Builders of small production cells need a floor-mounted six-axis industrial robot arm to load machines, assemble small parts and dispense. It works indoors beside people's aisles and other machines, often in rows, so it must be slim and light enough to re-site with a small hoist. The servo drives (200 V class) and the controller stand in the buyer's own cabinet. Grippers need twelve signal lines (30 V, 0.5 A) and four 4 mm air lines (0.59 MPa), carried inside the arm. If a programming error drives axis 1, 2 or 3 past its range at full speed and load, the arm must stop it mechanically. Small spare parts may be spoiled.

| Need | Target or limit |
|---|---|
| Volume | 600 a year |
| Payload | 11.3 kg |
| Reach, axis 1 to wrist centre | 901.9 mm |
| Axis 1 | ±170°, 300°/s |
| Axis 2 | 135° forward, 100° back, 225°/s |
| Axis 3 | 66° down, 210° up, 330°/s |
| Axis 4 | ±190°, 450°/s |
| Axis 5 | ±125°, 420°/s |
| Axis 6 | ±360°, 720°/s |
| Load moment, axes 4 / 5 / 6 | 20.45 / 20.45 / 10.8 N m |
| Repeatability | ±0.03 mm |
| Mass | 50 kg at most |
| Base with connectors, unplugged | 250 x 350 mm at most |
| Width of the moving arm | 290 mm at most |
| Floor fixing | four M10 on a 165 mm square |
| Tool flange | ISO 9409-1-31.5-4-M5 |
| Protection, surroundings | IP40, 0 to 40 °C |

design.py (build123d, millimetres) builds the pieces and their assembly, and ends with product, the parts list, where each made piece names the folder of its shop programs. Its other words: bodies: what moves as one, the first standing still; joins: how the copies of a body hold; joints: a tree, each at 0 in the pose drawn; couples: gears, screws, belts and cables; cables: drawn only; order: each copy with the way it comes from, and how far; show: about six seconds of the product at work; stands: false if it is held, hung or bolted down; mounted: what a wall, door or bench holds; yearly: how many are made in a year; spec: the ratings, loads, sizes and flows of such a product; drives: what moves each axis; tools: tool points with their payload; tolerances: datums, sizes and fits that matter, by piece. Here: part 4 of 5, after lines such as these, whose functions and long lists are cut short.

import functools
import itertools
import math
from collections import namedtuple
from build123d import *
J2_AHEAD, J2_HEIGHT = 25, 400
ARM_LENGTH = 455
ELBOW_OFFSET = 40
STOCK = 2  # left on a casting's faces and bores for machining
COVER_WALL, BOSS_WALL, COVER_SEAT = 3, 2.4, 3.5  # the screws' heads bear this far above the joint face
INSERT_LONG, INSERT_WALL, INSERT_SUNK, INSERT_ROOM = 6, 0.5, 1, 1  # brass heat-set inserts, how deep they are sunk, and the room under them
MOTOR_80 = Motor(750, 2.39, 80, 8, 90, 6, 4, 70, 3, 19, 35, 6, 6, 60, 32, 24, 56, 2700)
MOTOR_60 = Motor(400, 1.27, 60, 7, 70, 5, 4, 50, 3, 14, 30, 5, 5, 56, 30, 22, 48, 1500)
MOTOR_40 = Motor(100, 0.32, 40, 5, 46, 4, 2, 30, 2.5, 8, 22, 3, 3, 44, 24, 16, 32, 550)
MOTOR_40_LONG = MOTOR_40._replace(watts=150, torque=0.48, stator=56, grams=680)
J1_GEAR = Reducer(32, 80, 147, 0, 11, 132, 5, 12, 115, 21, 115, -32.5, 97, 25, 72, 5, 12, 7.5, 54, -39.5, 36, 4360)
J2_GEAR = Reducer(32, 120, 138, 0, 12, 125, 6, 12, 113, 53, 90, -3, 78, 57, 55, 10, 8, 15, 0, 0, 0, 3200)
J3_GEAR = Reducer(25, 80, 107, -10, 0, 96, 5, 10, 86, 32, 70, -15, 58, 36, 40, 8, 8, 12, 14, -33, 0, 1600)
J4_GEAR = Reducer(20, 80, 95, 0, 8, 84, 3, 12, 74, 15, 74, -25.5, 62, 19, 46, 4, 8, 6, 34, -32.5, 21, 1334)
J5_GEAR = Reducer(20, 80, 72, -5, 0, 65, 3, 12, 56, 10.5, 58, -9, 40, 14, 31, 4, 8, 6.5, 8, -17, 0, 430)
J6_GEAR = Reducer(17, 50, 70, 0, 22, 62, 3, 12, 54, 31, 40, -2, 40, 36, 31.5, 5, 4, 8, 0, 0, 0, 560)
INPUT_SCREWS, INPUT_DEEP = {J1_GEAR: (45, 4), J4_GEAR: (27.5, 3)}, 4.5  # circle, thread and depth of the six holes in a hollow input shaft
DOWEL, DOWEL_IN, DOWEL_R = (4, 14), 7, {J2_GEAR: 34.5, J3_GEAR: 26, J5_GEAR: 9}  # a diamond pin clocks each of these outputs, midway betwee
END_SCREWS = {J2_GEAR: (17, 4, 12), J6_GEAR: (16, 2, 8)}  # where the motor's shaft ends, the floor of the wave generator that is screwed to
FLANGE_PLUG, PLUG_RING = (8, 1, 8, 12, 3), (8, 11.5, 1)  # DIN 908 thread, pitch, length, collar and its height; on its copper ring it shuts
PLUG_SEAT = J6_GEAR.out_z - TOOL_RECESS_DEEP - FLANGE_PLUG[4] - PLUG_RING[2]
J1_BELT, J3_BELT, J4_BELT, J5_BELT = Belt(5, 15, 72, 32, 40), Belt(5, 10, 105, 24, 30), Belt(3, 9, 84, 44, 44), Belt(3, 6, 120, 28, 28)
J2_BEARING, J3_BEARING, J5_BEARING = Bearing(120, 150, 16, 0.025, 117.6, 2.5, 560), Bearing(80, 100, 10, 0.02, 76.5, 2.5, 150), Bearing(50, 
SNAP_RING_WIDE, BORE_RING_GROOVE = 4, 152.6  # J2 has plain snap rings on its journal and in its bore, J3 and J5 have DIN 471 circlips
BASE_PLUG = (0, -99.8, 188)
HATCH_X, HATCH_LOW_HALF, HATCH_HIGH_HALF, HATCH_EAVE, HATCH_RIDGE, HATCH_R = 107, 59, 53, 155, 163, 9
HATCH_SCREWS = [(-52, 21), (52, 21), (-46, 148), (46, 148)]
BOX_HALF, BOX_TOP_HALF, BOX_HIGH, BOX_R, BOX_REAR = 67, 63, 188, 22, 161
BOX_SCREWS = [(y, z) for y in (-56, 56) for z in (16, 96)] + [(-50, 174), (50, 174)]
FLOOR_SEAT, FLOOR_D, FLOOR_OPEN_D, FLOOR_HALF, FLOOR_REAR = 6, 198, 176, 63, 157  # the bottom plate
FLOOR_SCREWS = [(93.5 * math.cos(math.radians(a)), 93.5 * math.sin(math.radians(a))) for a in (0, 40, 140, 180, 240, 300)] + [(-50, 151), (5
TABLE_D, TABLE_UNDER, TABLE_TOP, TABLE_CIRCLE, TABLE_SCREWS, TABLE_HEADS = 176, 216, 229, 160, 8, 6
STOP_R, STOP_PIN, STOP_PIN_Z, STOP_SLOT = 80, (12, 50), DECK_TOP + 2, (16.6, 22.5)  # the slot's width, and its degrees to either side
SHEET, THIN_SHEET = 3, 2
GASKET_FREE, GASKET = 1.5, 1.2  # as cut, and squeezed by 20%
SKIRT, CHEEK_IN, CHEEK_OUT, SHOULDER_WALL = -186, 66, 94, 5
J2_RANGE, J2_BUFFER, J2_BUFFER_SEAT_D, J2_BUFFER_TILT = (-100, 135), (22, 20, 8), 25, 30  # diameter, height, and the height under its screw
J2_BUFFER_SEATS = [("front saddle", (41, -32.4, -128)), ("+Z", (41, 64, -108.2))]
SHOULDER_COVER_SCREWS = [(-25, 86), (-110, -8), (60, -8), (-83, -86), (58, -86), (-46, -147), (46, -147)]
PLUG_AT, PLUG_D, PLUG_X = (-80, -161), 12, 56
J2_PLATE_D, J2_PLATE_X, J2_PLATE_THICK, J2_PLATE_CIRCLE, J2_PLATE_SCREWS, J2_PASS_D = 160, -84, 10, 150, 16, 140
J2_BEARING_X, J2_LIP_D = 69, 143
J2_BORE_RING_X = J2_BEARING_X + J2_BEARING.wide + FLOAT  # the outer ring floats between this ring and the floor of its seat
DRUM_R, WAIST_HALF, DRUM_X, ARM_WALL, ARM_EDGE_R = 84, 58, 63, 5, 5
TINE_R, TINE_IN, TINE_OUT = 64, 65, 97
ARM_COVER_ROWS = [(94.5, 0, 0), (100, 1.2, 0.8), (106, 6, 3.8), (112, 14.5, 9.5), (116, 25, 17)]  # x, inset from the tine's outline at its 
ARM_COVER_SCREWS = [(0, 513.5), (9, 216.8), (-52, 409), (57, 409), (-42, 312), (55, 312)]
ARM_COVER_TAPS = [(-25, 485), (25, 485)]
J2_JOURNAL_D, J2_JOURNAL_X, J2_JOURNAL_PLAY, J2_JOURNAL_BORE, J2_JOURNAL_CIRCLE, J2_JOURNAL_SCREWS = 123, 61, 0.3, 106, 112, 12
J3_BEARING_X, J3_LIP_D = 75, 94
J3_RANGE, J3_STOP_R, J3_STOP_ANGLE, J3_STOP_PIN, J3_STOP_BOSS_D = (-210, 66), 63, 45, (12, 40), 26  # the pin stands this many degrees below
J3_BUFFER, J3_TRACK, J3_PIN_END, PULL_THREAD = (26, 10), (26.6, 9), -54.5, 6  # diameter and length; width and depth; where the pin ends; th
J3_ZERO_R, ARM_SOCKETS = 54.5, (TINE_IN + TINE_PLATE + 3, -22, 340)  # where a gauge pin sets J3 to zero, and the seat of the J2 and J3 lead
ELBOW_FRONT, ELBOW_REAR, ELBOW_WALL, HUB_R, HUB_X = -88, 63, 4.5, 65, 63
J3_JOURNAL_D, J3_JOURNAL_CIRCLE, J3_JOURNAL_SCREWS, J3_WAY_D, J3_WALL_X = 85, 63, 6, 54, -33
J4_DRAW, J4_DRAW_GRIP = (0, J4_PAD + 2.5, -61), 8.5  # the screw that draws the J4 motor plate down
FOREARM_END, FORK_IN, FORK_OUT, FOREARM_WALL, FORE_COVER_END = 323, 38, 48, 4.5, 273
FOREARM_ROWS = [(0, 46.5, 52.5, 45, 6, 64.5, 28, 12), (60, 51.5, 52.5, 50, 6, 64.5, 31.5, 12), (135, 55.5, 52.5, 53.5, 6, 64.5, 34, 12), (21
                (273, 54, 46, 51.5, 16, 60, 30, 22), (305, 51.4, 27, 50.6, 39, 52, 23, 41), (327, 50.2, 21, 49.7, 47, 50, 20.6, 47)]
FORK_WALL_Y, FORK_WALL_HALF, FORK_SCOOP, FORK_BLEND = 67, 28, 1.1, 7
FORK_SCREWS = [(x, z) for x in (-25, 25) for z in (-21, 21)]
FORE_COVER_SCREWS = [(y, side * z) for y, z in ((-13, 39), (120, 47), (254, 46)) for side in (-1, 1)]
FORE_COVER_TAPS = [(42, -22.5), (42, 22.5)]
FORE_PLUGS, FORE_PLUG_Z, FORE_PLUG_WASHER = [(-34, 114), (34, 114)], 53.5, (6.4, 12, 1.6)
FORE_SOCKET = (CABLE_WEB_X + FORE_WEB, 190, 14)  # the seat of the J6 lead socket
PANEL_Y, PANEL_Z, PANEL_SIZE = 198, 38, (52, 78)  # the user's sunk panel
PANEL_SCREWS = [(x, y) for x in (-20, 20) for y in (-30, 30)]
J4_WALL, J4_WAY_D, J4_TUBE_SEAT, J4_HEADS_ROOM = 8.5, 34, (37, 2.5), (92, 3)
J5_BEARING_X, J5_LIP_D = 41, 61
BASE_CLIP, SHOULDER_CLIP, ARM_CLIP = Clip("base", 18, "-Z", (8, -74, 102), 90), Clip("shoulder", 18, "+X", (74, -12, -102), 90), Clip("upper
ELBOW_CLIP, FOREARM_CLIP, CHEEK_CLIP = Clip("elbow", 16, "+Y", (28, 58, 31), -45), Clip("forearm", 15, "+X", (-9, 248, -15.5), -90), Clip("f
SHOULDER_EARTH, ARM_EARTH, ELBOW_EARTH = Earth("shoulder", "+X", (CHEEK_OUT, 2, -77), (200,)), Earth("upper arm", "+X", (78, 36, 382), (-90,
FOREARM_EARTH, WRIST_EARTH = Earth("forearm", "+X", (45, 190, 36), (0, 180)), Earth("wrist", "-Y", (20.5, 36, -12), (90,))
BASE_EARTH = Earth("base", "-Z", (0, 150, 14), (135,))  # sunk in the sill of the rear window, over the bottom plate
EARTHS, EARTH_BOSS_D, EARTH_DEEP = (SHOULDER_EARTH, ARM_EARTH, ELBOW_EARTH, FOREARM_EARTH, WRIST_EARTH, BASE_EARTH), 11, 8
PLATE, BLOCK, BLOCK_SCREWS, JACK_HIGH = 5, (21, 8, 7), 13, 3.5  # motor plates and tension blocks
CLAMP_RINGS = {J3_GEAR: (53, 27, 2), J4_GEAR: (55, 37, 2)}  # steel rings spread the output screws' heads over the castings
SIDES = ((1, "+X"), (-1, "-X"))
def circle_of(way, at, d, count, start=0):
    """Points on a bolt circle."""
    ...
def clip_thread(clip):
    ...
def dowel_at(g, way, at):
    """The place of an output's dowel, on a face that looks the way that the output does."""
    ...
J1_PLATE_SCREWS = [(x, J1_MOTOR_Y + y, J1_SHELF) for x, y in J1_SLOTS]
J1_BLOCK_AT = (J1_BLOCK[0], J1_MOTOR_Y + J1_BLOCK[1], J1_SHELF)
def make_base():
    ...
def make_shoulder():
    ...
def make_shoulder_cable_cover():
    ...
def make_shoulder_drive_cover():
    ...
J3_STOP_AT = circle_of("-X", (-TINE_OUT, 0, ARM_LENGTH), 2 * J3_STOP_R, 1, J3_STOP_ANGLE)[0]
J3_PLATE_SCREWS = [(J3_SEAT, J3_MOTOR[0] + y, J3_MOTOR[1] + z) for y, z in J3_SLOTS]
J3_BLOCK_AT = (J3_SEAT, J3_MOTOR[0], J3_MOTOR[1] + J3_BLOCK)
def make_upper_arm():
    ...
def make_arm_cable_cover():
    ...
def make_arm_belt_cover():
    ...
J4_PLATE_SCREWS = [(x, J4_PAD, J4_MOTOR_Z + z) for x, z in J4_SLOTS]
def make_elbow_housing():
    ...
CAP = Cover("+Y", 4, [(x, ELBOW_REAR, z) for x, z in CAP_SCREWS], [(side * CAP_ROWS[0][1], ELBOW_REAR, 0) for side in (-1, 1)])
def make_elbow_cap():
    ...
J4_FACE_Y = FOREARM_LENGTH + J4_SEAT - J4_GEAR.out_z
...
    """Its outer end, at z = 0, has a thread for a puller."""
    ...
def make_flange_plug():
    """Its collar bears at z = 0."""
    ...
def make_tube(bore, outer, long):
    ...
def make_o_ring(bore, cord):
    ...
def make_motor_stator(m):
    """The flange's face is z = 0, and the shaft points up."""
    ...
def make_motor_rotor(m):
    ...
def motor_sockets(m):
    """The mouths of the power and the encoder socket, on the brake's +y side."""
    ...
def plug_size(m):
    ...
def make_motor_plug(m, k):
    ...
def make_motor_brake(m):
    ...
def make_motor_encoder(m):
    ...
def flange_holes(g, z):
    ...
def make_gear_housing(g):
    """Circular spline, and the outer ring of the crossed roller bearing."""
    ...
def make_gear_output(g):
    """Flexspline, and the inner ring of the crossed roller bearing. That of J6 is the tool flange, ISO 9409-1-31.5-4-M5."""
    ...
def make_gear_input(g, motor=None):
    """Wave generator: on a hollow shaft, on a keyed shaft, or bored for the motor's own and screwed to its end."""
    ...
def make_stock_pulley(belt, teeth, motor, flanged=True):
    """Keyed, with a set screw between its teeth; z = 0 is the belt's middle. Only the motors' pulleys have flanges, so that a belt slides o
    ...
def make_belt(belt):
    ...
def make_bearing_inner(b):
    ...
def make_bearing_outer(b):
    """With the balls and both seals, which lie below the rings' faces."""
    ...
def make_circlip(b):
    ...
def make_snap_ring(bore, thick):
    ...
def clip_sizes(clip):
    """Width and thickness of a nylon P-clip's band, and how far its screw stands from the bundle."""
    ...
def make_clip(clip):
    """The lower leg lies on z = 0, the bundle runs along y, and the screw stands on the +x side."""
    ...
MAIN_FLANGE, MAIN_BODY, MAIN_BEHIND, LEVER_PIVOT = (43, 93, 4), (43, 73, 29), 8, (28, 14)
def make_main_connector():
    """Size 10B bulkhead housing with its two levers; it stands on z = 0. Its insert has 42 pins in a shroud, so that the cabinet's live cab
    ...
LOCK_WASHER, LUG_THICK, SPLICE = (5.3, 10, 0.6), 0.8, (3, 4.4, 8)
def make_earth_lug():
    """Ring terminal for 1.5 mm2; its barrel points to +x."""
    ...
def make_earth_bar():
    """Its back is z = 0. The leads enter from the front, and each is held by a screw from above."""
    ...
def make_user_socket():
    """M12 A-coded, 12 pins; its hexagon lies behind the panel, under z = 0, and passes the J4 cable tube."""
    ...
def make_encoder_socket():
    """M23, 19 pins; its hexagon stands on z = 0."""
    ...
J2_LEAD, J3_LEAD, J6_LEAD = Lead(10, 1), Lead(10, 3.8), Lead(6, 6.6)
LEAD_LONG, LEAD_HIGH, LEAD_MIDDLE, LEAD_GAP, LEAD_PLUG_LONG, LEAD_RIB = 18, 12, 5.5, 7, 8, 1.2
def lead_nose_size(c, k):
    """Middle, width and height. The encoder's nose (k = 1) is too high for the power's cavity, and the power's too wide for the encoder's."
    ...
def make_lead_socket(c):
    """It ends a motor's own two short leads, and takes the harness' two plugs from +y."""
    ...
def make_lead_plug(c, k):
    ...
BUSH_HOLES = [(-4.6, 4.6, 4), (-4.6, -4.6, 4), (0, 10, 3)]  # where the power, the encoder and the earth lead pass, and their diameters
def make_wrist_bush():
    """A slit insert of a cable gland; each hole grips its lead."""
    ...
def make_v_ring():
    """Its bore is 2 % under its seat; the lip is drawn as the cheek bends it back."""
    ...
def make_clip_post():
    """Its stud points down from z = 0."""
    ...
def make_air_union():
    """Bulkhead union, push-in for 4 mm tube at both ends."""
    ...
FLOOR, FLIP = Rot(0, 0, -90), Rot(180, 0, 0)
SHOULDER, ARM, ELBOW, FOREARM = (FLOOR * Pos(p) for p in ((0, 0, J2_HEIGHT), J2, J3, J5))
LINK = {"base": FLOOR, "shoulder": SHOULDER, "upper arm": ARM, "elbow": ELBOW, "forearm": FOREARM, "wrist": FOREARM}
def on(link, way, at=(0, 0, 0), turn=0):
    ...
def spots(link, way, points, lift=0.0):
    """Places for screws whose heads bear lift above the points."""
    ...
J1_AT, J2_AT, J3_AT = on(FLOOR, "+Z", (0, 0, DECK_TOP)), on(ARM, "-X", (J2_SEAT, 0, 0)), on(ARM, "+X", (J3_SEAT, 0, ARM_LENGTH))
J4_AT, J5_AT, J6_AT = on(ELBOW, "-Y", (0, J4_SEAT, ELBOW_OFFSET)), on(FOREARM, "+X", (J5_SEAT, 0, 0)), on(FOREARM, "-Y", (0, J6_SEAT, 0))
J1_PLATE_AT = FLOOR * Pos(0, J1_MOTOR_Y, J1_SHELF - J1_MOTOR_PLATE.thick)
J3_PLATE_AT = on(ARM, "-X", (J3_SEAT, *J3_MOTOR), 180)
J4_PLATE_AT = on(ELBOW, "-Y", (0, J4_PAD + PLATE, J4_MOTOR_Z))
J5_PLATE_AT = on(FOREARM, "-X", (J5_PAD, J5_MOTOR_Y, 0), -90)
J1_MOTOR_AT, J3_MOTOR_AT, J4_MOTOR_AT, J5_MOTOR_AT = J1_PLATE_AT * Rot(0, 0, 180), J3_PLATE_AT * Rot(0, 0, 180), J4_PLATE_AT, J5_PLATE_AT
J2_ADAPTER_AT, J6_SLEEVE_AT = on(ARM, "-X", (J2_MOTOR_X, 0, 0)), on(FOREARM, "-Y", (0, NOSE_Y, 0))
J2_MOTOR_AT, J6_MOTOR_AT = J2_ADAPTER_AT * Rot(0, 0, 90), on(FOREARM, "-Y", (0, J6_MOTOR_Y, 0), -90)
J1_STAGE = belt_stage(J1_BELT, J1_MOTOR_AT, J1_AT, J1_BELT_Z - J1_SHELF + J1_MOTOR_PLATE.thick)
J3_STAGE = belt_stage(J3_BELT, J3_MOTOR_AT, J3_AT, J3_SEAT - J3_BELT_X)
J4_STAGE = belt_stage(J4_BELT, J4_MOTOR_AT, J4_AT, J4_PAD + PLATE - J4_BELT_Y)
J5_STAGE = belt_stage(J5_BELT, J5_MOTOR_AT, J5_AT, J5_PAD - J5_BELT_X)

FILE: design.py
J1_PULLEY_AT, J4_PULLEY_AT = J1_STAGE.input * Pos(0, 0, J1_GEAR.in_z), J4_STAGE.input * Pos(0, 0, J4_GEAR.in_z)
BLOCKS = [on(FLOOR, "-Z", J1_BLOCK_AT, 180), on(ARM, "-X", J3_BLOCK_AT), on(FOREARM, "-X", J5_BLOCK_AT, -90)]  # the plate lies toward +y of each
TABLE_AT, J1_TUBE_AT, J4_TUBE_AT = FLOOR * Pos(0, 0, TABLE_UNDER), FLOOR * Pos(0, 0, TABLE_TOP), on(FOREARM, "-Y", (0, J4_FACE_Y, 0))
J2_PLATE_AT = on(SHOULDER, "-X", (J2_PLATE_X, -J2_AHEAD, 0))
J2_JOURNAL_AT, J3_JOURNAL_AT, J5_JOURNAL_AT = on(ARM, "+X", (J2_JOURNAL_X, 0, 0)), on(ELBOW, "+X", (J3_JOURNAL_X, 0, 0)), on(FOREARM, "+X", (J5_JOURNAL_X, 0, 0))
J2_BEARING_AT, J3_BEARING_AT, J5_BEARING_AT = on(ARM, "+X", (J2_BEARING_X, 0, 0)), on(ELBOW, "+X", (J3_BEARING_X, 0, 0)), on(FOREARM, "+X", (J5_BEARING_X, 0, 0))
HATCH_AT, REAR_AT = on(FLOOR, "+X", (HATCH_X + GASKET, 0, 0)), on(FLOOR, "+Y", (0, BOX_REAR + GASKET, 0), 180)
MAIN_CONNECTOR_AT, PANEL_AT = REAR_AT * Pos(*MAIN_AT, SHEET), FOREARM * Pos(0, PANEL_Y, PANEL_Z)
BOTTOM_AT = FLOOR * Pos(0, 0, FLOOR_SEAT - THIN_SHEET)
BOARD_PLACE = BOTTOM_AT * Pos(*BOARD_AT, BOARD_LIFT)
BOX_LEAN = (BOX_HALF - BOX_TOP_HALF) / (BOX_HIGH + STOCK)
RATING_PLACE = FLOOR * Plane((BOX_HALF - BOX_LEAN * (RATING_AT[1] + STOCK), *RATING_AT), (0, 1, 0), (1, 0, BOX_LEAN)).location
BAR_FEET = [REAR_AT * Pos(x, y) * FLIP for x, y in EARTH_STUDS]
BAR_AT = REAR_AT * Pos(0, BAR_Z, -LOCK_WASHER[2]) * Rot(0, 180, 0)
J2_RING_AT, J2_GUIDE_AT = on(ARM, "-X", (-WAIST_HALF, 0, 0)), J2_JOURNAL_AT * Pos(0, 0, J2_JOURNAL_LONG)
J3_RING_AT, J3_PIN_AT = on(ELBOW, "+X", (J3_WALL_X, 0, 0)), on(ARM, "+X", (J3_PIN_END, *J3_STOP_AT[1:]))
J4_TURN = Rot(0, 0, 180 / J4_GEAR.out_screws)
J4_RING_AT = on(FOREARM, "-Y", (0, J4_FACE_Y - J4_WALL, 0)) * J4_TURN
DOWELS = [at * Pos(dowel_at(g, "+Z", (0, 0, g.out_z - DOWEL_IN))[0]) * Rot(0, 0, 180 / g.out_screws) for g, at in ((J2_GEAR, J2_AT), (J3_GEAR, J3_AT), (J5_GEAR, J5_AT))]
LEAD_SOCKETS = [on(ARM, "+X", ARM_SOCKETS), on(ARM, "+X", ARM_SOCKETS) * Pos(0, 0, LEAD_HIGH), on(FOREARM, "+X", FORE_SOCKET, -90)]
LEADS = [J2_LEAD, J3_LEAD, J6_LEAD]
ENCODER_AT = REAR_AT * Pos(*ENCODER_SOCKET, 0)
SOCKETS = [REAR_AT * Pos(*BASE_SOCKET, 0), PANEL_AT * Pos(*PANEL_SOCKET, 0)]
UNIONS = [REAR_AT * Pos(x, y, 0) for x, y in BASE_UNIONS] + [PANEL_AT * Pos(x, y, 0) for x, y in PANEL_UNIONS]


def clip_place(clip):
    return on(LINK[clip.body], clip.way, clip.at, clip.turn) * Pos(-clip_sizes(clip)[2], 0)


def clip_screw(clip):
    _, thick, reach = clip_sizes(clip)
    return clip.body, f"ISO4762 M{clip_thread(clip)}x{2 * clip_thread(clip)}", [clip_place(clip) * Pos(reach, 0, 2 * thick + 0.2)]


def lug_places(earth):
    """The lugs lie one on another, on a serrated washer."""
    return [on(LINK[earth.body], earth.way, earth.at, turn) * Pos(0, 0, LOCK_WASHER[2] + k * LUG_THICK) for k, turn in enumerate(earth.turns)]


def earth_screw(earth):
    return earth.body, "ISO4762 M5x8", [lug_places(earth)[-1] * Pos(0, 0, LUG_THICK)]


def motor_plugs(m, k, *motors):
    return [at * Pos(motor_sockets(m)[k]) * make_motor_plug(m, k) for at in motors]


def flange_screws(g, at):
    """On a unit that goes in output first, the heads lie behind the flange."""
    return spots(at, "+Z" if g.high else "-Z", flange_holes(g, g.high or g.low))


def motor_screws(m, at):
    return spots(at, "-Z", motor_holes(m, -m.flange))


def ring_screws(g, at):
    return spots(at, "+Z", circle_of("+Z", (0, 0, CLAMP_RINGS[g][2]), g.out_circle, g.out_screws))


def end_screw(g, at):
    return [at * Pos(0, 0, sum(END_SCREWS[g][:2]))]


def pulley_screws(p, at):
    return spots(at, "-Z", circle_of("+Z", (0, 0, -p.web), INPUT_SCREWS[p.gear][0], 6))


def set_screw(at, motor):
    return [on(at, "+Y", (0, motor.shaft / 2 + 5, 0))]


def block_screws(at):
    return spots(at, "+Z", BLOCK_CUTS[0].at)


def jack_screw(at, gap):
    return [on(at, "-Y", (0, gap - 12, JACK_HIGH))]


def side_screws(link, x, points):
    return [place for side, way in SIDES for place in spots(link, way, [(side * x, y, z) for y, z in points])]


# name: body, standard part, places. The joints' cap screws are class 12.9.
# The links are A356-T6, and bear 165 MPa. The output screws stand on steel, and in a casting they are drawn to 12 kN (M8) and 5 kN (M4):
# with a friction of 0.15 they pass 290 N m at J3, 138 at J4 and 93 at J5, before the dowels of J3 and J5 take any load.
# The screws of the moulded covers and of the cap come with a dry nylon patch, and get no thread locker: it cracks PC-ABS.
# All others but the earth screws and the blind plugs of the outside go in with medium thread locker, the flange plug too; neither is listed as a join
SCREWS = {
    "J1 pulley screw": ("J1 input", "ISO4762 M4x12", pulley_screws(J1_PULLEY, J1_PULLEY_AT)),
    "J1 flange screw": ("base", "ISO4762 M5x20", flange_screws(J1_GEAR, J1_AT)),
    "J1 output screw": ("shoulder", "ISO4762 M5x16", spots(TABLE_AT, "+Z", TURNTABLE_CUTS[0].at)),
    "J1 tube screw": ("shoulder", "ISO4762 M3x10", spots(J1_TUBE_AT, "+Z", J1_TUBE_CUTS[0].at)),
    "Turntable screw": ("shoulder", "ISO4762 M6x20", spots(TABLE_AT, "-Z", TURNTABLE_CUTS[1].at, TABLE_THICK - TABLE_HEADS)),
    "J1 motor screw": ("base", "ISO4762 M6x14", motor_screws(MOTOR_80, J1_PLATE_AT)),
    "J1 plate screw": ("base", "ISO4762 M5x16", spots(FLOOR, "-Z", J1_PLATE_SCREWS, J1_MOTOR_PLATE.thick)),
    "J1 set screw": ("J1 motor", "ISO4026 M4x5", set_screw(J1_STAGE.motor_pulley, MOTOR_80)),
    "J1 block screw": ("base", "ISO4762 M3x12", block_screws(BLOCKS[0])),
    "J1 jack screw": ("base", "ISO4026 M4x12", jack_screw(BLOCKS[0], 8)),
    "J2 motor screw": ("upper arm", "ISO4762 M6x16", motor_screws(MOTOR_80, J2_ADAPTER_AT)),
    "J2 end screw": ("J2 input", "ISO4762 M6x16", end_screw(J2_GEAR, J2_AT)),
    "J2 flange screw": ("upper arm", "ISO4762 M6x30", flange_screws(J2_GEAR, J2_AT)),
    "J2 output screw": ("shoulder", "ISO4762 M10x20", spots(J2_PLATE_AT, "+Z", J2_PLATE_CUTS[0].at)),
    "J2 plate screw": ("shoulder", "ISO4762 M5x20", spots(J2_PLATE_AT, "+Z", J2_PLATE_CUTS[1].at)),

    "J2 buffer screw": ("shoulder", "ISO4762 M4x16", [on(SHOULDER, way, at) * Pos(0, 0, J2_BUFFER[2]) for way, at in J2_BUFFER_SEATS]),
    "J2 journal screw": ("upper arm", "ISO4762 M3x35", spots(J2_JOURNAL_AT, "+Z", J2_JOURNAL_CUTS[0].at)),
    "Guide screw": ("upper arm", "ISO7380 M3x8", spots(J2_GUIDE_AT, "+Z", GUIDE_HOLES, GUIDE_SEAT)),
    "Shoe screw": ("upper arm", "ISO7380 M3x10", spots(J2_GUIDE_AT, "+Z", SHOE_SCREWS, SHOE_THICK)),
    "J3 flange screw": ("upper arm", "ISO4762 M5x20", flange_screws(J3_GEAR, J3_AT)),
    "J3 output screw": ("elbow", "ISO4762 M8x20", ring_screws(J3_GEAR, J3_RING_AT)),
    "J3 journal screw": ("elbow", "ISO4762 M4x12", spots(J3_JOURNAL_AT, "+Z", J3_JOURNAL_CUTS[0].at)),
    "J3 motor screw": ("upper arm", "ISO4762 M5x12", motor_screws(MOTOR_60, J3_PLATE_AT)),
    "J3 plate screw": ("upper arm", "ISO4762 M4x12", spots(ARM, "-X", J3_PLATE_SCREWS, PLATE)),
    "J3 set screw": ("J3 motor", "ISO4026 M4x5", set_screw(J3_STAGE.motor_pulley, MOTOR_60)),
    "J3 input set screw": ("J3 input", "ISO4026 M4x5", set_screw(J3_STAGE.gear_pulley, MOTOR_60)),
    "J3 block screw": ("upper arm", "ISO4762 M3x12", block_screws(BLOCKS[1])),
    "J3 jack screw": ("upper arm", "ISO4026 M4x12", jack_screw(BLOCKS[1], 6)),
    "J4 pulley screw": ("J4 input", "ISO4762 M3x10", pulley_screws(J4_PULLEY, J4_PULLEY_AT)),
    "J4 flange screw": ("elbow", "ISO4762 M3x16", flange_screws(J4_GEAR, J4_AT)),
    "J4 output screw": ("forearm", "ISO4762 M4x16", ring_screws(J4_GEAR, J4_RING_AT)),
    "J4 motor screw": ("elbow", "ISO4762 M4x10", motor_screws(MOTOR_40, J4_PLATE_AT)),
    "J4 plate screw": ("elbow", "ISO4762 M4x12", spots(ELBOW, "+Y", J4_PLATE_SCREWS, PLATE)),
    "J4 set screw": ("J4 motor", "ISO4026 M4x5", set_screw(J4_STAGE.motor_pulley, MOTOR_40)),
    "J4 draw screw": ("elbow", "ISO4762 M3x20", spots(ELBOW, "-Z", [J4_DRAW])),
    "J5 flange screw": ("forearm", "ISO4762 M3x10", flange_screws(J5_GEAR, J5_AT)),
    "J5 output screw": ("wrist", "ISO10644 M4x10", spots(FOREARM, "+X", J5_OUTPUT_HOLES)),
    "J5 journal screw": ("wrist", "ISO4762 M3x8", spots(J5_JOURNAL_AT, "+Z", J5_JOURNAL_CUTS[0].at)),
    "J5 motor screw": ("forearm", "ISO4762 M4x10", motor_screws(MOTOR_40, J5_PLATE_AT)),
    "J5 plate screw": ("forearm", "ISO4762 M4x12", spots(FOREARM, "-X", J5_PLATE_SCREWS, PLATE)),
    "J5 set screw": ("J5 motor", "ISO4026 M4x5", set_screw(J5_STAGE.motor_pulley, MOTOR_40)),
    "J5 input set screw": ("J5 input", "ISO4026 M4x5", set_screw(J5_STAGE.gear_pulley, MOTOR_40)),
    "J5 block screw": ("forearm", "ISO4762 M3x12", block_screws(BLOCKS[2])),
    "J5 jack screw": ("forearm", "ISO4026 M4x12", jack_screw(BLOCKS[2], 8)),
    "J6 motor screw": ("wrist", "ISO4762 M4x10", motor_screws(MOTOR_40, J6_MOTOR_AT)),
    "J6 end screw": ("J6 input", "ISO7380 M3x8", end_screw(J6_GEAR, J6_AT)),
    "J6 flange screw": ("wrist", "ISO4762 M3x30", [p for k, p in enumerate(flange_screws(J6_GEAR, J6_AT)) if k not in J6_LONG]),
    "J6 wrist screw": ("wrist", "ISO4762 M3x40", [flange_screws(J6_GEAR, J6_AT)[k] for k in J6_LONG]),
    "Base clip screw": clip_screw(BASE_CLIP),
    "Shoulder clip screw": clip_screw(SHOULDER_CLIP),
    "Arm clip screw": clip_screw(ARM_CLIP),
    "Elbow clip screw": clip_screw(ELBOW_CLIP),
    "Forearm clip screw": clip_screw(FOREARM_CLIP),
    "Cheek clip screw": clip_screw(CHEEK_CLIP),
    "Arm socket screw": ("upper arm", "ISO4762 M4x30", [LEAD_SOCKETS[1] * Pos(0, 0, LEAD_HIGH)]),
    "Forearm socket screw": ("forearm", "ISO7380 M4x20", [LEAD_SOCKETS[2] * Pos(0, 0, LEAD_HIGH)]),
    "Base plug": ("base", "ISO7380 M6x6", spots(FLOOR, "-Y", [BASE_PLUG])),
    "Bottom plate screw": ("base", "ISO7380 M4x8", spots(FLOOR, "-Z", [(x, y, FLOOR_SEAT - THIN_SHEET) for x, y in FLOOR_SCREWS])),
    "Board screw": ("base", "ISO4762 M3x8", spots(BOARD_PLACE, "+Z", BOARD_HOLES, BOARD_THICK)),
    "Hatch screw": ("base", "ISO7380 M4x10", spots(HATCH_AT, "+Z", HATCH_SCREWS, SHEET)),
    "Connector plate screw": ("base", "ISO7380 M4x10", spots(REAR_AT, "+Z", BOX_SCREWS, SHEET)),
    "Main connector screw": ("base", "ISO4762 M4x12", spots(MAIN_CONNECTOR_AT, "+Z", MAIN_SCREWS, MAIN_FLANGE[2])),
    "Earth stud": ("base", "ISO4762 M5x20", spots(REAR_AT, "+Z", EARTH_STUDS, SHEET)),
    "Base earth screw": earth_screw(BASE_EARTH),
    "Shoulder earth screw": earth_screw(SHOULDER_EARTH),
    "Arm earth screw": earth_screw(ARM_EARTH),
    "Elbow earth screw": earth_screw(ELBOW_EARTH),
    "Forearm earth screw": earth_screw(FOREARM_EARTH),
    "Wrist earth screw": earth_screw(WRIST_EARTH),
    "Shoulder plug": ("shoulder", "ISO7380 M6x8", side_screws(SHOULDER, PLUG_X, [PLUG_AT])),
    "Shoulder cover screw": ("shoulder", "ISO4762 M4x10", side_screws(SHOULDER, CHEEK_OUT + COVER_SEAT, SHOULDER_COVER_SCREWS)),
    "Arm cover screw": ("upper arm", "ISO4762 M4x10", side_screws(ARM, TINE_OUT + COVER_SEAT, ARM_COVER_SCREWS)),
    "Arm cover plug": ("upper arm", "ISO7380 M4x6", side_screws(ARM, ARM_COVER_ROWS[-1][0] - INSERT_SUNK, ARM_COVER_TAPS)),
    "Cap screw": ("elbow", "ISO4762 M4x10", spots(ELBOW, "+Y", CAP.screws, COVER_SEAT)),
    "Forearm cover screw": ("forearm", "ISO4762 M3x8", side_screws(FOREARM, FORK_OUT + COVER_SEAT, FORE_COVER_SCREWS)),
    "Forearm cover plug": ("forearm", "ISO7380 M3x6", side_screws(FOREARM, FOREARM_ROWS[0][5] - INSERT_SUNK, FORE_COVER_TAPS)),
    "Forearm plug": ("forearm", "ISO7380 M6x8", spots(FOREARM, "+Z", FORE_PLUGS, FORE_PLUG_Z + FORE_PLUG_WASHER[2])),
    "Panel screw": ("forearm", "ISO7380 M3x8", spots(PANEL_AT, "+Z", PANEL_SCREWS, SHEET)),
    "Fork plate screw": ("forearm", "ISO7380 M3x6", spots(FOREARM, "-Y", [(x, FORK_WALL_Y, z) for x, z in FORK_SCREWS], THIN_SHEET)),
    "Wrist plug": ("wrist", "ISO7380 M4x6", spots(FOREARM, "chin", [WRIST_PLUG])),
}


def fitted(name):
    return [place * make_screw(SCREWS[name][1]) for place in SCREWS[name][2]]


# ================================================================ the harness
# A way is a list of corners (body, point); a lead is bent round each of them.
def corner(body, x, y, z):
    return body, (LINK[body] * Pos(x, y, z)).position


def in_clip(clip, along):
    """A point on the axis of a clip."""
    return clip.body, (clip_place(clip) * Pos(0, along, clip.d / 2 + clip_sizes(clip)[1])).position


def at_plug(body, motor, at, k, end, run):
    """The last two corners of a lead that enters plug k at its front (end 1) or its rear (end -1)."""
    mouth = motor_sockets(motor)[k] + Vector(0, 3.3, end * plug_size(motor)[1] / 2)
    return [(body, (at * Pos(mouth + Vector(0, 0, end * gap))).position) for gap in (run, 0)]


def behind(body, at, deep, run):
    """The first two corners of a lead that leaves the back of a socket or union."""
    return [(body, (at * Pos(0, 0, SHEET - deep - gap)).position) for gap in (0, run)]


def ring_of(count, r, start=0):
    return [p[:2] for p in circle_of("+Z", (0, 0, 0), 2 * r, count, start)]


def layer(r, places):
    """Seats that lie along an arc about J2, at these distances from its middle."""
    return [(r * math.sin(s / r), r * math.cos(s / r) - BAND_R) for s in places]


# The seats in the bundle: it is round but for the band at J2, and grows thinner as leads leave it.
BAND_R = GUIDE_R - 3.8
FULL, BAND, TWELVE, TEN = range(4)
SEATS = [ring_of(11, 7.1) + ring_of(5, 3.3), layer(GUIDE_R - 2.1, range(-17, 8, 4)) + layer(GUIDE_R - 2.6, (11.5, 16.5)) + layer(SHOE_R + 1.9, (*range(-14, 7, 4), -17.6)),
         ring_of(9, 6.1) + ring_of(3, 2.2), ring_of(8, 5.6) + ring_of(2, 1.75)]
# lead: its seat in each of them
SEATED = {"J2 power": (9, 8), "J3 power": (1, 7), "J2 encoder": (15, 12), "J3 encoder": (13, 1), "earth": (6, 15, 11, 9), "J4 power": (4, 0, 3), "J4 encoder": (10, 13, 8),
          "J5 power": (11, 5, 5, 5), "J5 encoder": (3, 2, 10, 3), "J6 power": (0, 14, 9, 2), "J6 encoder": (12, 4, 1, 0),
          "user": (2, 6, 2, 1), "air 1": (5, 9, 4, 4), "air 2": (7, 10, 6, 6), "air 3": (14, 3, 7, 8), "air 4": (8, 11, 0, 7)}
LOOP_X, DRUM_WAY_X = 116, 22
# The middle of the bundle, and its form there. The loop under the shoulder's cover comes to the guide across the J2 axis, so that the whole range asks little of its length.
UP_J1 = [(corner("base", 52, 2, 88), FULL), (in_clip(BASE_CLIP, -44), FULL), (in_clip(BASE_CLIP, 60), FULL), (corner("base", -52, 0, 52), FULL), (corner("base", 0, 0, 52), FULL),
         (corner("shoulder", 0, 0, -131), FULL), (in_clip(SHOULDER_CLIP, -52), FULL), (in_clip(SHOULDER_CLIP, 30), FULL)]
J2_LOOP = [(corner("shoulder", 105, -64, -80), FULL), (corner("shoulder", 111, -76, -27), FULL), (corner("shoulder", 109, -78, 37), FULL), (corner("shoulder", LOOP_X, -J2_AHEAD, 36), BAND), (corner("upper arm", LOOP_X, 0, -BAND_R), BAND)]
UP_ARM = [(corner("upper arm", 58, 0, -BAND_R), BAND), (corner("upper arm", DRUM_WAY_X, 0, -50), BAND), (corner("upper arm", DRUM_WAY_X, 47, -50), BAND), (corner("upper arm", DRUM_WAY_X, 58, -18), BAND), (corner("upper arm", DRUM_WAY_X, 54, 45), BAND),
          (corner("upper arm", 6, 30, 104), FULL), (corner("upper arm", 20, 14, 170), FULL), (corner("upper arm", 42, 14, 240), FULL), (in_clip(ARM_CLIP, -52), FULL), (in_clip(ARM_CLIP, 16), FULL)]
OVER_J3 = [(corner("upper arm", 103, 4, 400), TWELVE), (corner("upper arm", 103, 0, ARM_LENGTH), TWELVE), (corner("elbow", 35, 0, 3), TWELVE), (in_clip(ELBOW_CLIP, 27), TWELVE), (in_clip(ELBOW_CLIP, -24), TWELVE)]
ALONG_J4 = [(corner("elbow", 0, 10, ELBOW_OFFSET), TEN), (in_clip(FOREARM_CLIP, -13), TEN)]
TRUNK = UP_J1 + J2_LOOP + UP_ARM + OVER_J3 + ALONG_J4
AT_SHOULDER, AT_GUIDE, AT_ARM, AT_ELBOW, AT_FOREARM = itertools.accumulate(map(len, (UP_J1, J2_LOOP, UP_ARM, OVER_J3, ALONG_J4)))


def in_trunk(name, count):
    """The first corners of a lead in the bundle, which lies untwisted from the guide to either end."""
    points = [(FLOOR.inverse() * Pos(p)).position for (_, p), _ in TRUNK]
    runs = [(b - a).normalized() for a, b in zip(points, points[1:])]
    across, way = {AT_GUIDE - 1: Vector(0, 1, 0)}, []
    for k, step in [*((k, -1) for k in range(AT_GUIDE - 1, 0, -1)), *((k, 1) for k in range(AT_GUIDE - 1, len(runs) - 1))]:
        a, b = runs[k], runs[k + step]
        across[k + step] = across[k] - (a + b) * across[k].dot(b) / (1 + a.dot(b))
    for k, ((body, _), form) in enumerate(TRUNK[:count]):
        (u, v), before, after, side = SEATS[form][SEATED[name][form]], runs[max(k - 1, 0)], runs[min(k, len(runs) - 1)], across[max(k - 1, 0)]
        seat = side * u + before.cross(side) * v
        way.append((body, (FLOOR * Pos(points[k] + seat - before * seat.dot(after) / (1 + before.dot(after)))).position))
    return way


def lead(d, finish, way):
    """Bends a lead round its corners, as widely as the runs between them allow."""
    runs = [b - a for (_, a), (_, b) in zip(way, way[1:])]
    turns = [0, *(math.tan(math.radians(a.get_angle(b)) / 2) + 0.02 for a, b in zip(runs, runs[1:])), 0]
    room = [min(3.6 * d, 0.98 * run.length / (a + b)) for run, a, b in zip(runs, turns, turns[1:])]
    through = [[*way[0], runs[0]]]
    for (body, p), a, b, turn, *radii in zip(way[1:], runs, runs[1:], turns[1:], room, room[1:]):
        a, b, leg = a.normalized(), b.normalized(), min(radii) * turn
        through += [[body, p - a * leg, a], [body, p + b * leg, b]]
    return {"d": d, "finish": finish, "through": [[body, [round(v, 2) for v in p], [round(v, 4) for v in t.normalized()]] for body, p, t in [*through, [*way[-1], runs[-1]]]]}


def from_pins(row):
    """From the back of the main connector, past the J1 motor on its +x side."""
    x, z = 16, 110 - 7 * row
    return [corner("base", x, PIN_Y, z), corner("base", x, 138, z), corner("base", 49, 138, z), corner("base", 49, 46, z)]


def from_port(start, x, y, z):
    """From a socket or union in the connector plate, round the J1 motor on its -x side."""
    return [*start, corner("base", x, y, z), corner("base", x, x + 71, z), corner("base", 8, x + 77, z)]


def from_encoder_socket(k):
    """Seven leads leave it, the black one in the middle."""
    u, v = [*ring_of(6, 4.3, 30), (0, 0)][k]
    return from_port(behind("base", ENCODER_AT * Pos(u, v), SOCKET_BEHIND, 11), -49 - 1.2 * u, 116, 50 + 1.2 * v)


def at_socket(body, socket, k, end, run):
    """The last two corners of a lead that enters a lead socket: from the harness through plug k (end 1), or from its motor (end -1)."""
    x, y = lead_nose_size(LEADS[socket], k)[0], LEAD_LONG / 2 + LEAD_PLUG_LONG * (end > 0)
    return [(body, (LEAD_SOCKETS[socket] * Pos(x, end * (y + gap), LEAD_MIDDLE)).position) for gap in (run, 0)]


def lead_pair(d, way):
    """A motor's power lead (k = 0) and its encoder lead (k = 1)."""
    return [lead(size, finish, way(k)) for k, (size, finish) in enumerate(((d, "orange plastic"), (4, "green plastic")))]


def motor_leads(axis, d, count, tail):
    starts = from_pins(axis - 1), from_encoder_socket((axis + 3) % 6)
    return lead_pair(d, lambda k: starts[k] + in_trunk(f"J{axis} {('power', 'encoder')[k]}", count) + tail(k))


def to_arm_socket(socket, k):
    """Beyond the arm clip the lead turns down into its socket."""
    way = at_socket("upper arm", socket, k, 1, 24 - 7 * k)
    (body, top), level = way[0], in_clip(ARM_CLIP, 0)[1]
    return [(body, Vector(level.X, level.Y, top.Z)), *way]


def from_arm_socket(socket, k):
    """A motor's own lead goes down through the tine's window."""
    y = -4 - 6 * (1 - k)
    return [*at_socket("upper arm", socket, k, -1, 14)[::-1], corner("upper arm", 80 + 6 * socket, y, 262 - 14 * socket)]


def to_lug(earth, k=0, run=13):
    return [(earth.body, (lug_places(earth)[k] * Pos(x, 0, 2.2)).position) for x in (15 + run, 15)]


def at_bar(k, run):
    """The last two corners of a lead that enters way k of the earth bar."""
    return [("base", (BAR_AT * Pos(BAR_WAYS[k], 0, z)).position) for z in (BAR_SIZE[2] + run, BAR_SIZE[2] / 2)]


def earth_lead(way):
    return lead(3, "yellow plastic", way)


EARTH_TAPS = [(SHOULDER_EARTH, SHOULDER_CLIP, AT_SHOULDER), (ARM_EARTH, ARM_CLIP, AT_ARM), (ELBOW_EARTH, ELBOW_CLIP, AT_ELBOW)]


def splice_place(clip, count):
    """A short lead is crimped to the bonding lead just before a clip that holds both, so that the way to the outer links stays whole when its lug is taken off."""
    (_, a), (_, b) = in_trunk("earth", count)[-2:]
    run = (b - a).normalized()
    return Plane(a + run * ((in_clip(clip, 0)[1] - a).dot(run) - clip_sizes(clip)[0] / 2 - SPLICE[2] - 1), z_dir=run).location


def earth_tap(earth, clip, count):
    return earth_lead([(earth.body, (splice_place(clip, count) * Pos(0, 0, SPLICE[2] / 2)).position), in_trunk("earth", count)[-1], *to_lug(earth)])


WRIST_LOOP = (52, 113, -37, 31)  # front, rear, bottom and top of the service loop beside the J5 motor


def into_wrist(k):
    """From the cheek clip the J6 motor's own leads and the earth lead (k = 2) run once round a free loop, and then into the bush in the J5 journal."""
    (front, rear, bottom, top), out, (y, z, _) = WRIST_LOOP, (0, -4.2, 3.7)[k], BUSH_HOLES[k]
    in_band = [(body, p + (FLOOR * Pos(*((1.9, 0, 0.3), (-1.1, 0, -1.8), (-1.4, 0, 1.7))[k])).position) for body, p in (in_clip(CHEEK_CLIP, along) for along in (-11, 12))]
    loop = [(47, rear, top + out), (47, front - out, top + out), (47, front - out, bottom - out), (50, rear + out, bottom - out), (55, rear + out, top - 4 + out), (55, 70, top - 4 + out), (57.5, 36, z)]
    return [*in_band, *(corner("forearm", *p) for p in loop), corner("wrist", 57.5, y, z)]


PIN_Y = BOX_REAR + GASKET + SHEET - MAIN_BEHIND
AIR_WAYS = [(-45, 136, 102), (-53, 122, 108), (-45, 136, 82), (-53, 122, 88)]  # where each passes the J1 motor
# Supply: all comes from the cabinet, which holds the six drivers, the mains switch and the stop circuit, through the main connector and the encoder socket.
#   Motor rail: 200 V three-phase from each axis' driver. J1, J2: 750 W, 4.8 A, 17 A peak, 0.75 mm2. J3: 400 W, 2.5 A, 9.8 A peak, 0.75 mm2.
#     J4, J5: 150 W, 1.6 A, 5.6 A peak; J6: 100 W, 1.3 A, 4.7 A peak; 0.3 mm2. Each orange lead has three phases, earth and the brake pair, and its
#     driver trips on overload and short circuit. The phases of J1 and J2 take two 10 A poles each, and each earth core one: all 42 of the main connector.
#   Brake rail: 24 V, 0.4 A a brake, from each driver's brake output, in the orange lead. The brakes close when it is off.
#   Encoder rail: 5 V, 0.2 A an encoder, from the cabinet. Each green lead has 5 V, RS-485, the battery pair and a screen. Six RS-485 pairs and
#     two pins for each pole of the 5 V take 16 of the encoder socket's 19 pins; the screens go to its shell.
#   Battery rail: 3.6 V, 0.3 mA in all, from the battery board, fused at 100 mA; the black lead's six pairs are crimped to those of the green leads in butt splices behind the encoder socket.
#   User lines: 12 cores, 30 V, 0.5 A, in the grey lead from the base's socket to the forearm's, and four 4 mm air tubes, 0.59 MPa.
#   Stop: the buttons on the cabinet and the pendant open two channels that take the torque off all drivers and drop the brake rail.
#   Earth: the main connector's earth terminal feeds the bar on its plate. From the bar one yellow bonding lead of 1.5 mm2 goes to a lug on the base, and one runs unbroken
#     to the forearm, with a tap to the shoulder, the upper arm and the elbow, and a second one on to the wrist: 0.03 ohm in all. Each motor's earth core goes back
#     to its driver on a pole of its own. The arm has no fan and no other sensor.
# The plugs of J2, J3 and J6 lie deep in their links. These motors get short leads of their own on the bench, which end in the lead sockets under the cable covers.
# There the phases of J2 and J3 take two 12.5 A poles each, and each screen has a pole. No plug enters a socket but its own.
# The three leads that cross J5 are free over 360 mm, and so are twisted by 350 degrees a metre at most; they are of the kind that bears 360.
# The leads of the bundle, the bonding lead too, are twisted over shorter ways at J1 to J4: they are robot torsion cable for 450 degrees each way in 0.5 m.
# Each lead is a set of thin-walled ETFE cores in a greased sleeve, and is drawn as one round cable
CABLES = [
    *lead_pair(5, lambda k: [from_pins(0) + at_plug("base", MOTOR_80, J1_MOTOR_AT, 0, 1, 49), from_encoder_socket(4)[:3] + [corner("base", -46, 60, 22)] + at_plug("base", MOTOR_80, J1_MOTOR_AT, 1, -1, 20)][k]),
    *motor_leads(2, 5, AT_ARM - 1, lambda k: to_arm_socket(0, k)),
    *lead_pair(5, lambda k: from_arm_socket(0, k) + [corner("upper arm", 44, -8 + 6 * k, 250), corner("upper arm", 44, -18 + 6 * k, 200), corner("upper arm", 16 - 8 * k, -22, 120), corner("upper arm", 16 - 8 * k, -47, 48)]
               + at_plug("upper arm", MOTOR_80, J2_MOTOR_AT, k, 1, 37.5 + 8 * k)),
    *motor_leads(3, 5, AT_ARM - 1, lambda k: to_arm_socket(1, k)),
    *lead_pair(5, lambda k: from_arm_socket(1, k) + at_plug("upper arm", MOTOR_60, J3_MOTOR_AT, k, -1, 22)),
    *motor_leads(4, 4, AT_ELBOW, lambda k: [corner("elbow", -22 + 6 * k, 76, 26), *at_plug("elbow", MOTOR_40_LONG, J4_MOTOR_AT, k, -1, 30)]),
    *motor_leads(5, 4, AT_FOREARM, lambda k: at_plug("forearm", MOTOR_40_LONG, J5_MOTOR_AT, k, 1, 16)),
    *motor_leads(6, 4, AT_FOREARM, lambda k: at_socket("forearm", 2, k, 1, 12)),
    *lead_pair(4, lambda k: at_socket("forearm", 2, k, -1, 7.5)[::-1] + into_wrist(k) + at_plug("wrist", MOTOR_40, J6_MOTOR_AT, k, 1, 12.9)),
    lead(4, "grey plastic", from_port(behind("base", SOCKETS[0], SOCKET_BEHIND + SHEET, 13), -49, 136, 114) + in_trunk("user", AT_FOREARM) + behind("forearm", SOCKETS[1], SOCKET_BEHIND + SHEET, 28)[::-1]),
    *[lead(4, "blue plastic", from_port(behind("base", UNIONS[k], 13, 14), *beside) + in_trunk(f"air {k + 1}", AT_FOREARM) + behind("forearm", UNIONS[k + 4], 13, 24)[::-1]) for k, beside in enumerate(AIR_WAYS)],
    lead(4, "black plastic", [*from_encoder_socket(6), *(corner("base", BOARD_AT[0] + BOARD_PLUG[0], BOARD_AT[1] + BOARD_PLUG[1], z) for z in (50, 20))]),
    earth_lead([corner("base", 28, PIN_Y, 67), corner("base", 28, 141, 67), corner("base", 5, 141, 52), *at_bar(2, 12.6)]),
    earth_lead([*at_bar(3, 15.6)[::-1], corner("base", 49, 138, 45), *from_pins(6)[2:], *in_trunk("earth", AT_FOREARM), corner("forearm", 49, 232, 14), *to_lug(FOREARM_EARTH, 0, 23)]),
    earth_lead([*at_bar(1, 17)[::-1], corner("base", -50, 136, 33), corner("base", -50, 128, 11), *to_lug(BASE_EARTH)]),  # its slack lets the connector plate come off
    *[earth_tap(*tap) for tap in EARTH_TAPS],
    earth_lead([*to_lug(FOREARM_EARTH, 1, 4)[::-1], *into_wrist(2), corner("wrist", 23, *BUSH_HOLES[2][:2]), *to_lug(WRIST_EARTH)]),
]

if __name__ == "__main__":
    forearm_cover, block, socket, union = make_forearm_cover(), make_tension_block(), make_user_socket(), make_air_union()
    standoff = make_tube(3, STANDOFF_D, BOARD_LIFT)
    big_motors, long_motors = (J1_MOTOR_AT, J2_MOTOR_AT), (J4_MOTOR_AT, J5_MOTOR_AT)
    assembly = Compound(children=[
        FLOOR * make_base(),  # Base-1
        BOTTOM_AT * make_bottom_plate(),  # Bottom plate-1
        HATCH_AT * Pos(0, 0, -GASKET) * make_hatch_gasket(),  # Hatch gasket-1
        HATCH_AT * make_hatch_plate(),  # Hatch plate-1
        REAR_AT * Pos(0, 0, -GASKET) * make_connector_gasket(),  # Connector gasket-1
        REAR_AT * make_connector_plate(),  # Connector plate-1
        RATING_PLACE * make_rating_plate(),  # Rating plate-1
        MAIN_CONNECTOR_AT * make_main_connector(),  # Main connector-1
        *[at * socket for at in SOCKETS],  # User socket
        *[at * Pos(0, 0, SHEET) * make_nut(SOCKET_THREAD, 14, 3) for at in SOCKETS],  # Socket nut
        ENCODER_AT * Pos(0, 0, SHEET) * make_encoder_socket(),  # Encoder socket-1
        ENCODER_AT * FLIP * make_nut(ENCODER_THREAD, 24, 3),  # Encoder socket nut-1
        *[at * Pos(0, 0, SHEET) * union for at in UNIONS],  # Air union
        *[at * FLIP * make_nut(UNION_THREAD, 12, 3) for at in UNIONS],  # Union nut
        *[MAIN_CONNECTOR_AT * Pos(x, y, -SHEET) * FLIP * make_nut(4, 7, 3.2) for x, y in MAIN_SCREWS],  # Main connector nut
        *[at * make_tube(*LOCK_WASHER) for at in (*BAR_FEET, *(on(LINK[earth.body], earth.way, earth.at) for earth in EARTHS))],  # Earth washer
        BAR_AT * make_earth_bar(),  # Earth bar-1
        *[at * Pos(0, 0, LOCK_WASHER[2] + BAR_SIZE[2]) * make_nut(5, 8, 4.7) for at in BAR_FEET],  # Earth nut
        *[at * make_earth_lug() for earth in EARTHS for at in lug_places(earth)],  # Earth lug
        *[splice_place(clip, count) * make_tube(*SPLICE) for _, clip, count in EARTH_TAPS],  # Earth splice
        *[BOTTOM_AT * Pos(x, y) * standoff for x, y in BOARD_POSTS],  # Standoff

        BOARD_PLACE * make_battery_board(),  # Battery board-1
        FLOOR * Pos(STOP_R, 0, STOP_PIN_Z) * make_dowel(*STOP_PIN),  # Stop pin-1
        FLOOR * Pos(-STOP_R, 0) * make_stop_post(),  # Stop post-1
        TABLE_AT * make_turntable(),  # Turntable-1
        J1_TUBE_AT * make_j1_cable_tube(),  # J1 cable tube-1
        SHOULDER * make_shoulder(),  # Shoulder-1
        SHOULDER * make_shoulder_cable_cover(),  # Shoulder cable cover-1
        SHOULDER * make_shoulder_drive_cover(),  # Shoulder drive cover-1
        *[on(SHOULDER, way, at) * make_j2_buffer() for way, at in J2_BUFFER_SEATS],  # J2 buffer
        ARM * make_upper_arm(),  # Upper arm-1
        ARM * make_arm_cable_cover(),  # Arm cable cover-1
        ARM * make_arm_belt_cover(),  # Arm belt cover-1
        J2_RING_AT * make_j2_seal_ring(),  # J2 seal ring-1
        J2_RING_AT * make_v_ring(),  # J2 V-ring-1
        J3_PIN_AT * Pos(0, 0, -J3_STOP_PIN[1]) * make_j3_stop_pin(),  # J3 stop pin-1
        J3_PIN_AT * Pos(0, 0, -J3_BUFFER[1]) * make_j3_buffer(),  # J3 buffer-1
        ELBOW * make_elbow_housing(),  # Elbow housing-1
        ELBOW * make_elbow_cap(),  # Elbow cap-1
        on(ELBOW, "-Y", (0, ELBOW_FRONT, ELBOW_OFFSET)) * make_blue_ring(),  # Blue ring-1
        FOREARM * make_forearm(),  # Forearm-1
        *[FOREARM * Rot(0, turn, 0) * forearm_cover for turn in (0, 180)],  # Forearm cover
        *[at * make_tube(*FORE_PLUG_WASHER) for at in spots(FOREARM, "+Z", FORE_PLUGS, FORE_PLUG_Z)],  # Forearm plug washer
        PANEL_AT * make_user_panel(),  # User panel-1
        on(FOREARM, "-Y", (0, FORK_WALL_Y, 0)) * make_fork_plate(),  # Fork plate-1
        FOREARM * make_wrist_body(),  # Wrist body-1
        *[at * make_motor_stator(MOTOR_80) for at in big_motors],  # 750 W stator
        *[at * make_motor_rotor(MOTOR_80) for at in (J1_STAGE.rotor, J2_ADAPTER_AT)],  # 750 W rotor
        *[at * make_motor_brake(MOTOR_80) for at in big_motors],  # 750 W brake
        *[at * make_motor_encoder(MOTOR_80) for at in big_motors],  # 750 W encoder
        *motor_plugs(MOTOR_80, 0, *big_motors),  # 750 W power plug
        *motor_plugs(MOTOR_80, 1, *big_motors),  # 750 W encoder plug
        J3_MOTOR_AT * make_motor_stator(MOTOR_60),  # 400 W stator-1
        J3_STAGE.rotor * make_motor_rotor(MOTOR_60),  # 400 W rotor-1
        J3_MOTOR_AT * make_motor_brake(MOTOR_60),  # 400 W brake-1
        J3_MOTOR_AT * make_motor_encoder(MOTOR_60),  # 400 W encoder-1
        *motor_plugs(MOTOR_60, 0, J3_MOTOR_AT),  # 400 W power plug
        *motor_plugs(MOTOR_60, 1, J3_MOTOR_AT),  # 400 W encoder plug
        *[at * make_motor_stator(MOTOR_40_LONG) for at in long_motors],  # 150 W stator
        *[at * make_motor_rotor(MOTOR_40_LONG) for at in (J4_STAGE.rotor, J5_STAGE.rotor)],  # 150 W rotor
        *[at * make_motor_brake(MOTOR_40_LONG) for at in long_motors],  # 150 W brake
        *[at * make_motor_encoder(MOTOR_40_LONG) for at in long_motors],  # 150 W encoder
        *motor_plugs(MOTOR_40_LONG, 0, *long_motors),  # 150 W power plug
        *motor_plugs(MOTOR_40_LONG, 1, *long_motors),  # 150 W encoder plug
        J6_MOTOR_AT * make_motor_stator(MOTOR_40),  # 100 W stator-1
        J6_MOTOR_AT * make_motor_rotor(MOTOR_40),  # 100 W rotor-1
        J6_MOTOR_AT * make_motor_brake(MOTOR_40),  # 100 W brake-1
        J6_MOTOR_AT * make_motor_encoder(MOTOR_40),  # 100 W encoder-1
        *motor_plugs(MOTOR_40, 0, J6_MOTOR_AT),  # 100 W power plug
        *motor_plugs(MOTOR_40, 1, J6_MOTOR_AT),  # 100 W encoder plug
        J1_AT * make_gear_housing(J1_GEAR),  # J1 reducer housing-1
        J1_AT * make_gear_output(J1_GEAR),  # J1 reducer output-1
        J1_STAGE.input * make_gear_input(J1_GEAR),  # J1 wave generator-1
        J1_PULLEY_AT * make_j1_pulley(),  # J1 pulley-1
        J1_STAGE.motor_pulley * make_stock_pulley(J1_BELT, J1_BELT.motor_teeth, MOTOR_80),  # J1 motor pulley-1
        J1_STAGE.belt * make_belt(J1_BELT),  # J1 belt-1
        J1_PLATE_AT * make_j1_motor_plate(),  # J1 motor plate-1
        J2_AT * make_gear_housing(J2_GEAR),  # J2 reducer housing-1
        J2_AT * make_gear_output(J2_GEAR),  # J2 reducer output-1
        J2_AT * make_gear_input(J2_GEAR, MOTOR_80),  # J2 wave generator-1
        J2_ADAPTER_AT * make_j2_motor_adapter(),  # J2 motor adapter-1
        o_ring_at(J2_AT, J2_ORING, side=-1) * make_o_ring(*J2_ORING),  # J2 O-ring-1
        o_ring_at(J2_MOTOR_AT, J2_MOTOR_ORING) * make_o_ring(*J2_MOTOR_ORING),  # J2 motor O-ring-1
        J2_PLATE_AT * make_j2_output_plate(),  # J2 output plate-1
        o_ring_at(J2_PLATE_AT, J2_OUTPUT_ORING) * make_o_ring(*J2_OUTPUT_ORING),  # J2 output O-ring-1
        J2_JOURNAL_AT * make_j2_journal(),  # J2 journal-1
        J2_BEARING_AT * make_bearing_inner(J2_BEARING),  # J2 bearing inner ring-1
        J2_BEARING_AT * make_bearing_outer(J2_BEARING),  # J2 bearing outer ring-1
        J2_BEARING_AT * Pos(0, 0, J2_BEARING.wide) * make_snap_ring(J2_BEARING.groove, J2_BEARING.clip),  # J2 circlip-1
        on(ARM, "+X", (J2_BORE_RING_X, 0, 0)) * make_snap_ring(BORE_RING_GROOVE - 2 * SNAP_RING_WIDE, J2_BEARING.clip),  # J2 bore ring-1
        J2_GUIDE_AT * make_j2_cable_guide(),  # J2 cable guide-1
        *[at * make_insert(3) for at in spots(J2_GUIDE_AT, "+Z", SHOE_SCREWS)],  # Guide insert
        J2_GUIDE_AT * make_j2_cable_shoe(),  # J2 cable shoe-1
        J3_AT * make_gear_housing(J3_GEAR),  # J3 reducer housing-1
        J3_AT * make_gear_output(J3_GEAR),  # J3 reducer output-1
        J3_STAGE.input * make_gear_input(J3_GEAR, MOTOR_60),  # J3 wave generator-1
        J3_STAGE.gear_pulley * make_stock_pulley(J3_BELT, J3_BELT.gear_teeth, MOTOR_60, False),  # J3 pulley-1
        J3_STAGE.motor_pulley * make_stock_pulley(J3_BELT, J3_BELT.motor_teeth, MOTOR_60),  # J3 motor pulley-1
        J3_STAGE.belt * make_belt(J3_BELT),  # J3 belt-1
        J3_PLATE_AT * make_j3_motor_plate(),  # J3 motor plate-1
        J3_RING_AT * make_j3_clamp_ring(),  # J3 clamp ring-1
        J3_JOURNAL_AT * make_j3_journal(),  # J3 journal-1
        J3_BEARING_AT * make_bearing_inner(J3_BEARING),  # J3 bearing inner ring-1
        J3_BEARING_AT * make_bearing_outer(J3_BEARING),  # J3 bearing outer ring-1
        J3_BEARING_AT * Pos(0, 0, J3_BEARING.wide) * make_circlip(J3_BEARING),  # J3 circlip-1
        J4_AT * make_gear_housing(J4_GEAR),  # J4 reducer housing-1
        J4_AT * J4_TURN * make_gear_output(J4_GEAR),  # J4 reducer output-1
        J4_STAGE.input * make_gear_input(J4_GEAR),  # J4 wave generator-1
        J4_PULLEY_AT * make_j4_pulley(),  # J4 pulley-1
        J4_STAGE.motor_pulley * make_stock_pulley(J4_BELT, J4_BELT.motor_teeth, MOTOR_40),  # J4 motor pulley-1
        J4_STAGE.belt * make_belt(J4_BELT),  # J4 belt-1
        J4_PLATE_AT * make_j4_motor_plate(),  # J4 motor plate-1
        J4_RING_AT * make_j4_clamp_ring(),  # J4 clamp ring-1
        J4_TUBE_AT * make_j4_cable_tube(),  # J4 cable tube-1
        J5_AT * make_gear_housing(J5_GEAR),  # J5 reducer housing-1
        J5_AT * make_gear_output(J5_GEAR),  # J5 reducer output-1
        J5_STAGE.input * make_gear_input(J5_GEAR, MOTOR_40),  # J5 wave generator-1
        J5_STAGE.gear_pulley * make_stock_pulley(J5_BELT, J5_BELT.gear_teeth, MOTOR_40, False),  # J5 pulley-1
        J5_STAGE.motor_pulley * make_stock_pulley(J5_BELT, J5_BELT.motor_teeth, MOTOR_40),  # J5 motor pulley-1
        J5_STAGE.belt * make_belt(J5_BELT),  # J5 belt-1
        J5_PLATE_AT * make_j5_motor_plate(),  # J5 motor plate-1
        J5_JOURNAL_AT * make_j5_journal(),  # J5 journal-1
        J5_BEARING_AT * make_bearing_inner(J5_BEARING),  # J5 bearing inner ring-1
        J5_BEARING_AT * make_bearing_outer(J5_BEARING),  # J5 bearing outer ring-1
        J5_BEARING_AT * Pos(0, 0, J5_BEARING.wide) * make_circlip(J5_BEARING),  # J5 circlip-1
        J6_AT * make_gear_housing(J6_GEAR),  # J6 reducer housing-1
        J6_AT * make_gear_output(J6_GEAR),  # Tool flange-1
        J6_AT * Pos(0, 0, PLUG_SEAT) * make_tube(*PLUG_RING),  # Flange plug ring-1
        J6_AT * Pos(0, 0, PLUG_SEAT + PLUG_RING[2]) * make_flange_plug(),  # Flange plug-1
        J6_AT * Rot(0, 0, -90) * make_gear_input(J6_GEAR, MOTOR_40),  # J6 wave generator-1
        J6_SLEEVE_AT * make_j6_sleeve(),  # J6 sleeve-1
        *[at * make_o_ring(*J6_ORING) for at in (o_ring_at(J6_MOTOR_AT, J6_ORING), o_ring_at(J6_AT, J6_ORING, J6_GEAR.back, -1))],  # J6 O-ring
        *[at * block for at in BLOCKS],  # Tension block
        *[at * make_output_dowel() for at in DOWELS],  # Output dowel
        *[clip_place(clip) * make_clip(BASE_CLIP) for clip in (BASE_CLIP, SHOULDER_CLIP)],  # Trunk clip
        clip_place(ARM_CLIP) * make_clip(ARM_CLIP),  # Arm clip-1
        clip_place(ELBOW_CLIP) * make_clip(ELBOW_CLIP),  # Elbow clip-1
        clip_place(FOREARM_CLIP) * make_clip(FOREARM_CLIP),  # Forearm clip-1
        clip_place(CHEEK_CLIP) * make_clip(CHEEK_CLIP),  # Cheek clip-1
        on(FOREARM, "+X", CLIP_POST_AT) * make_clip_post(),  # Clip post-1
        J5_JOURNAL_AT * make_wrist_bush(),  # Wrist bush-1
        LEAD_SOCKETS[0] * make_lead_socket(J2_LEAD),  # J2 lead socket-1
        LEAD_SOCKETS[0] * make_lead_plug(J2_LEAD, 0),  # J2 power plug-1
        LEAD_SOCKETS[0] * make_lead_plug(J2_LEAD, 1),  # J2 encoder plug-1
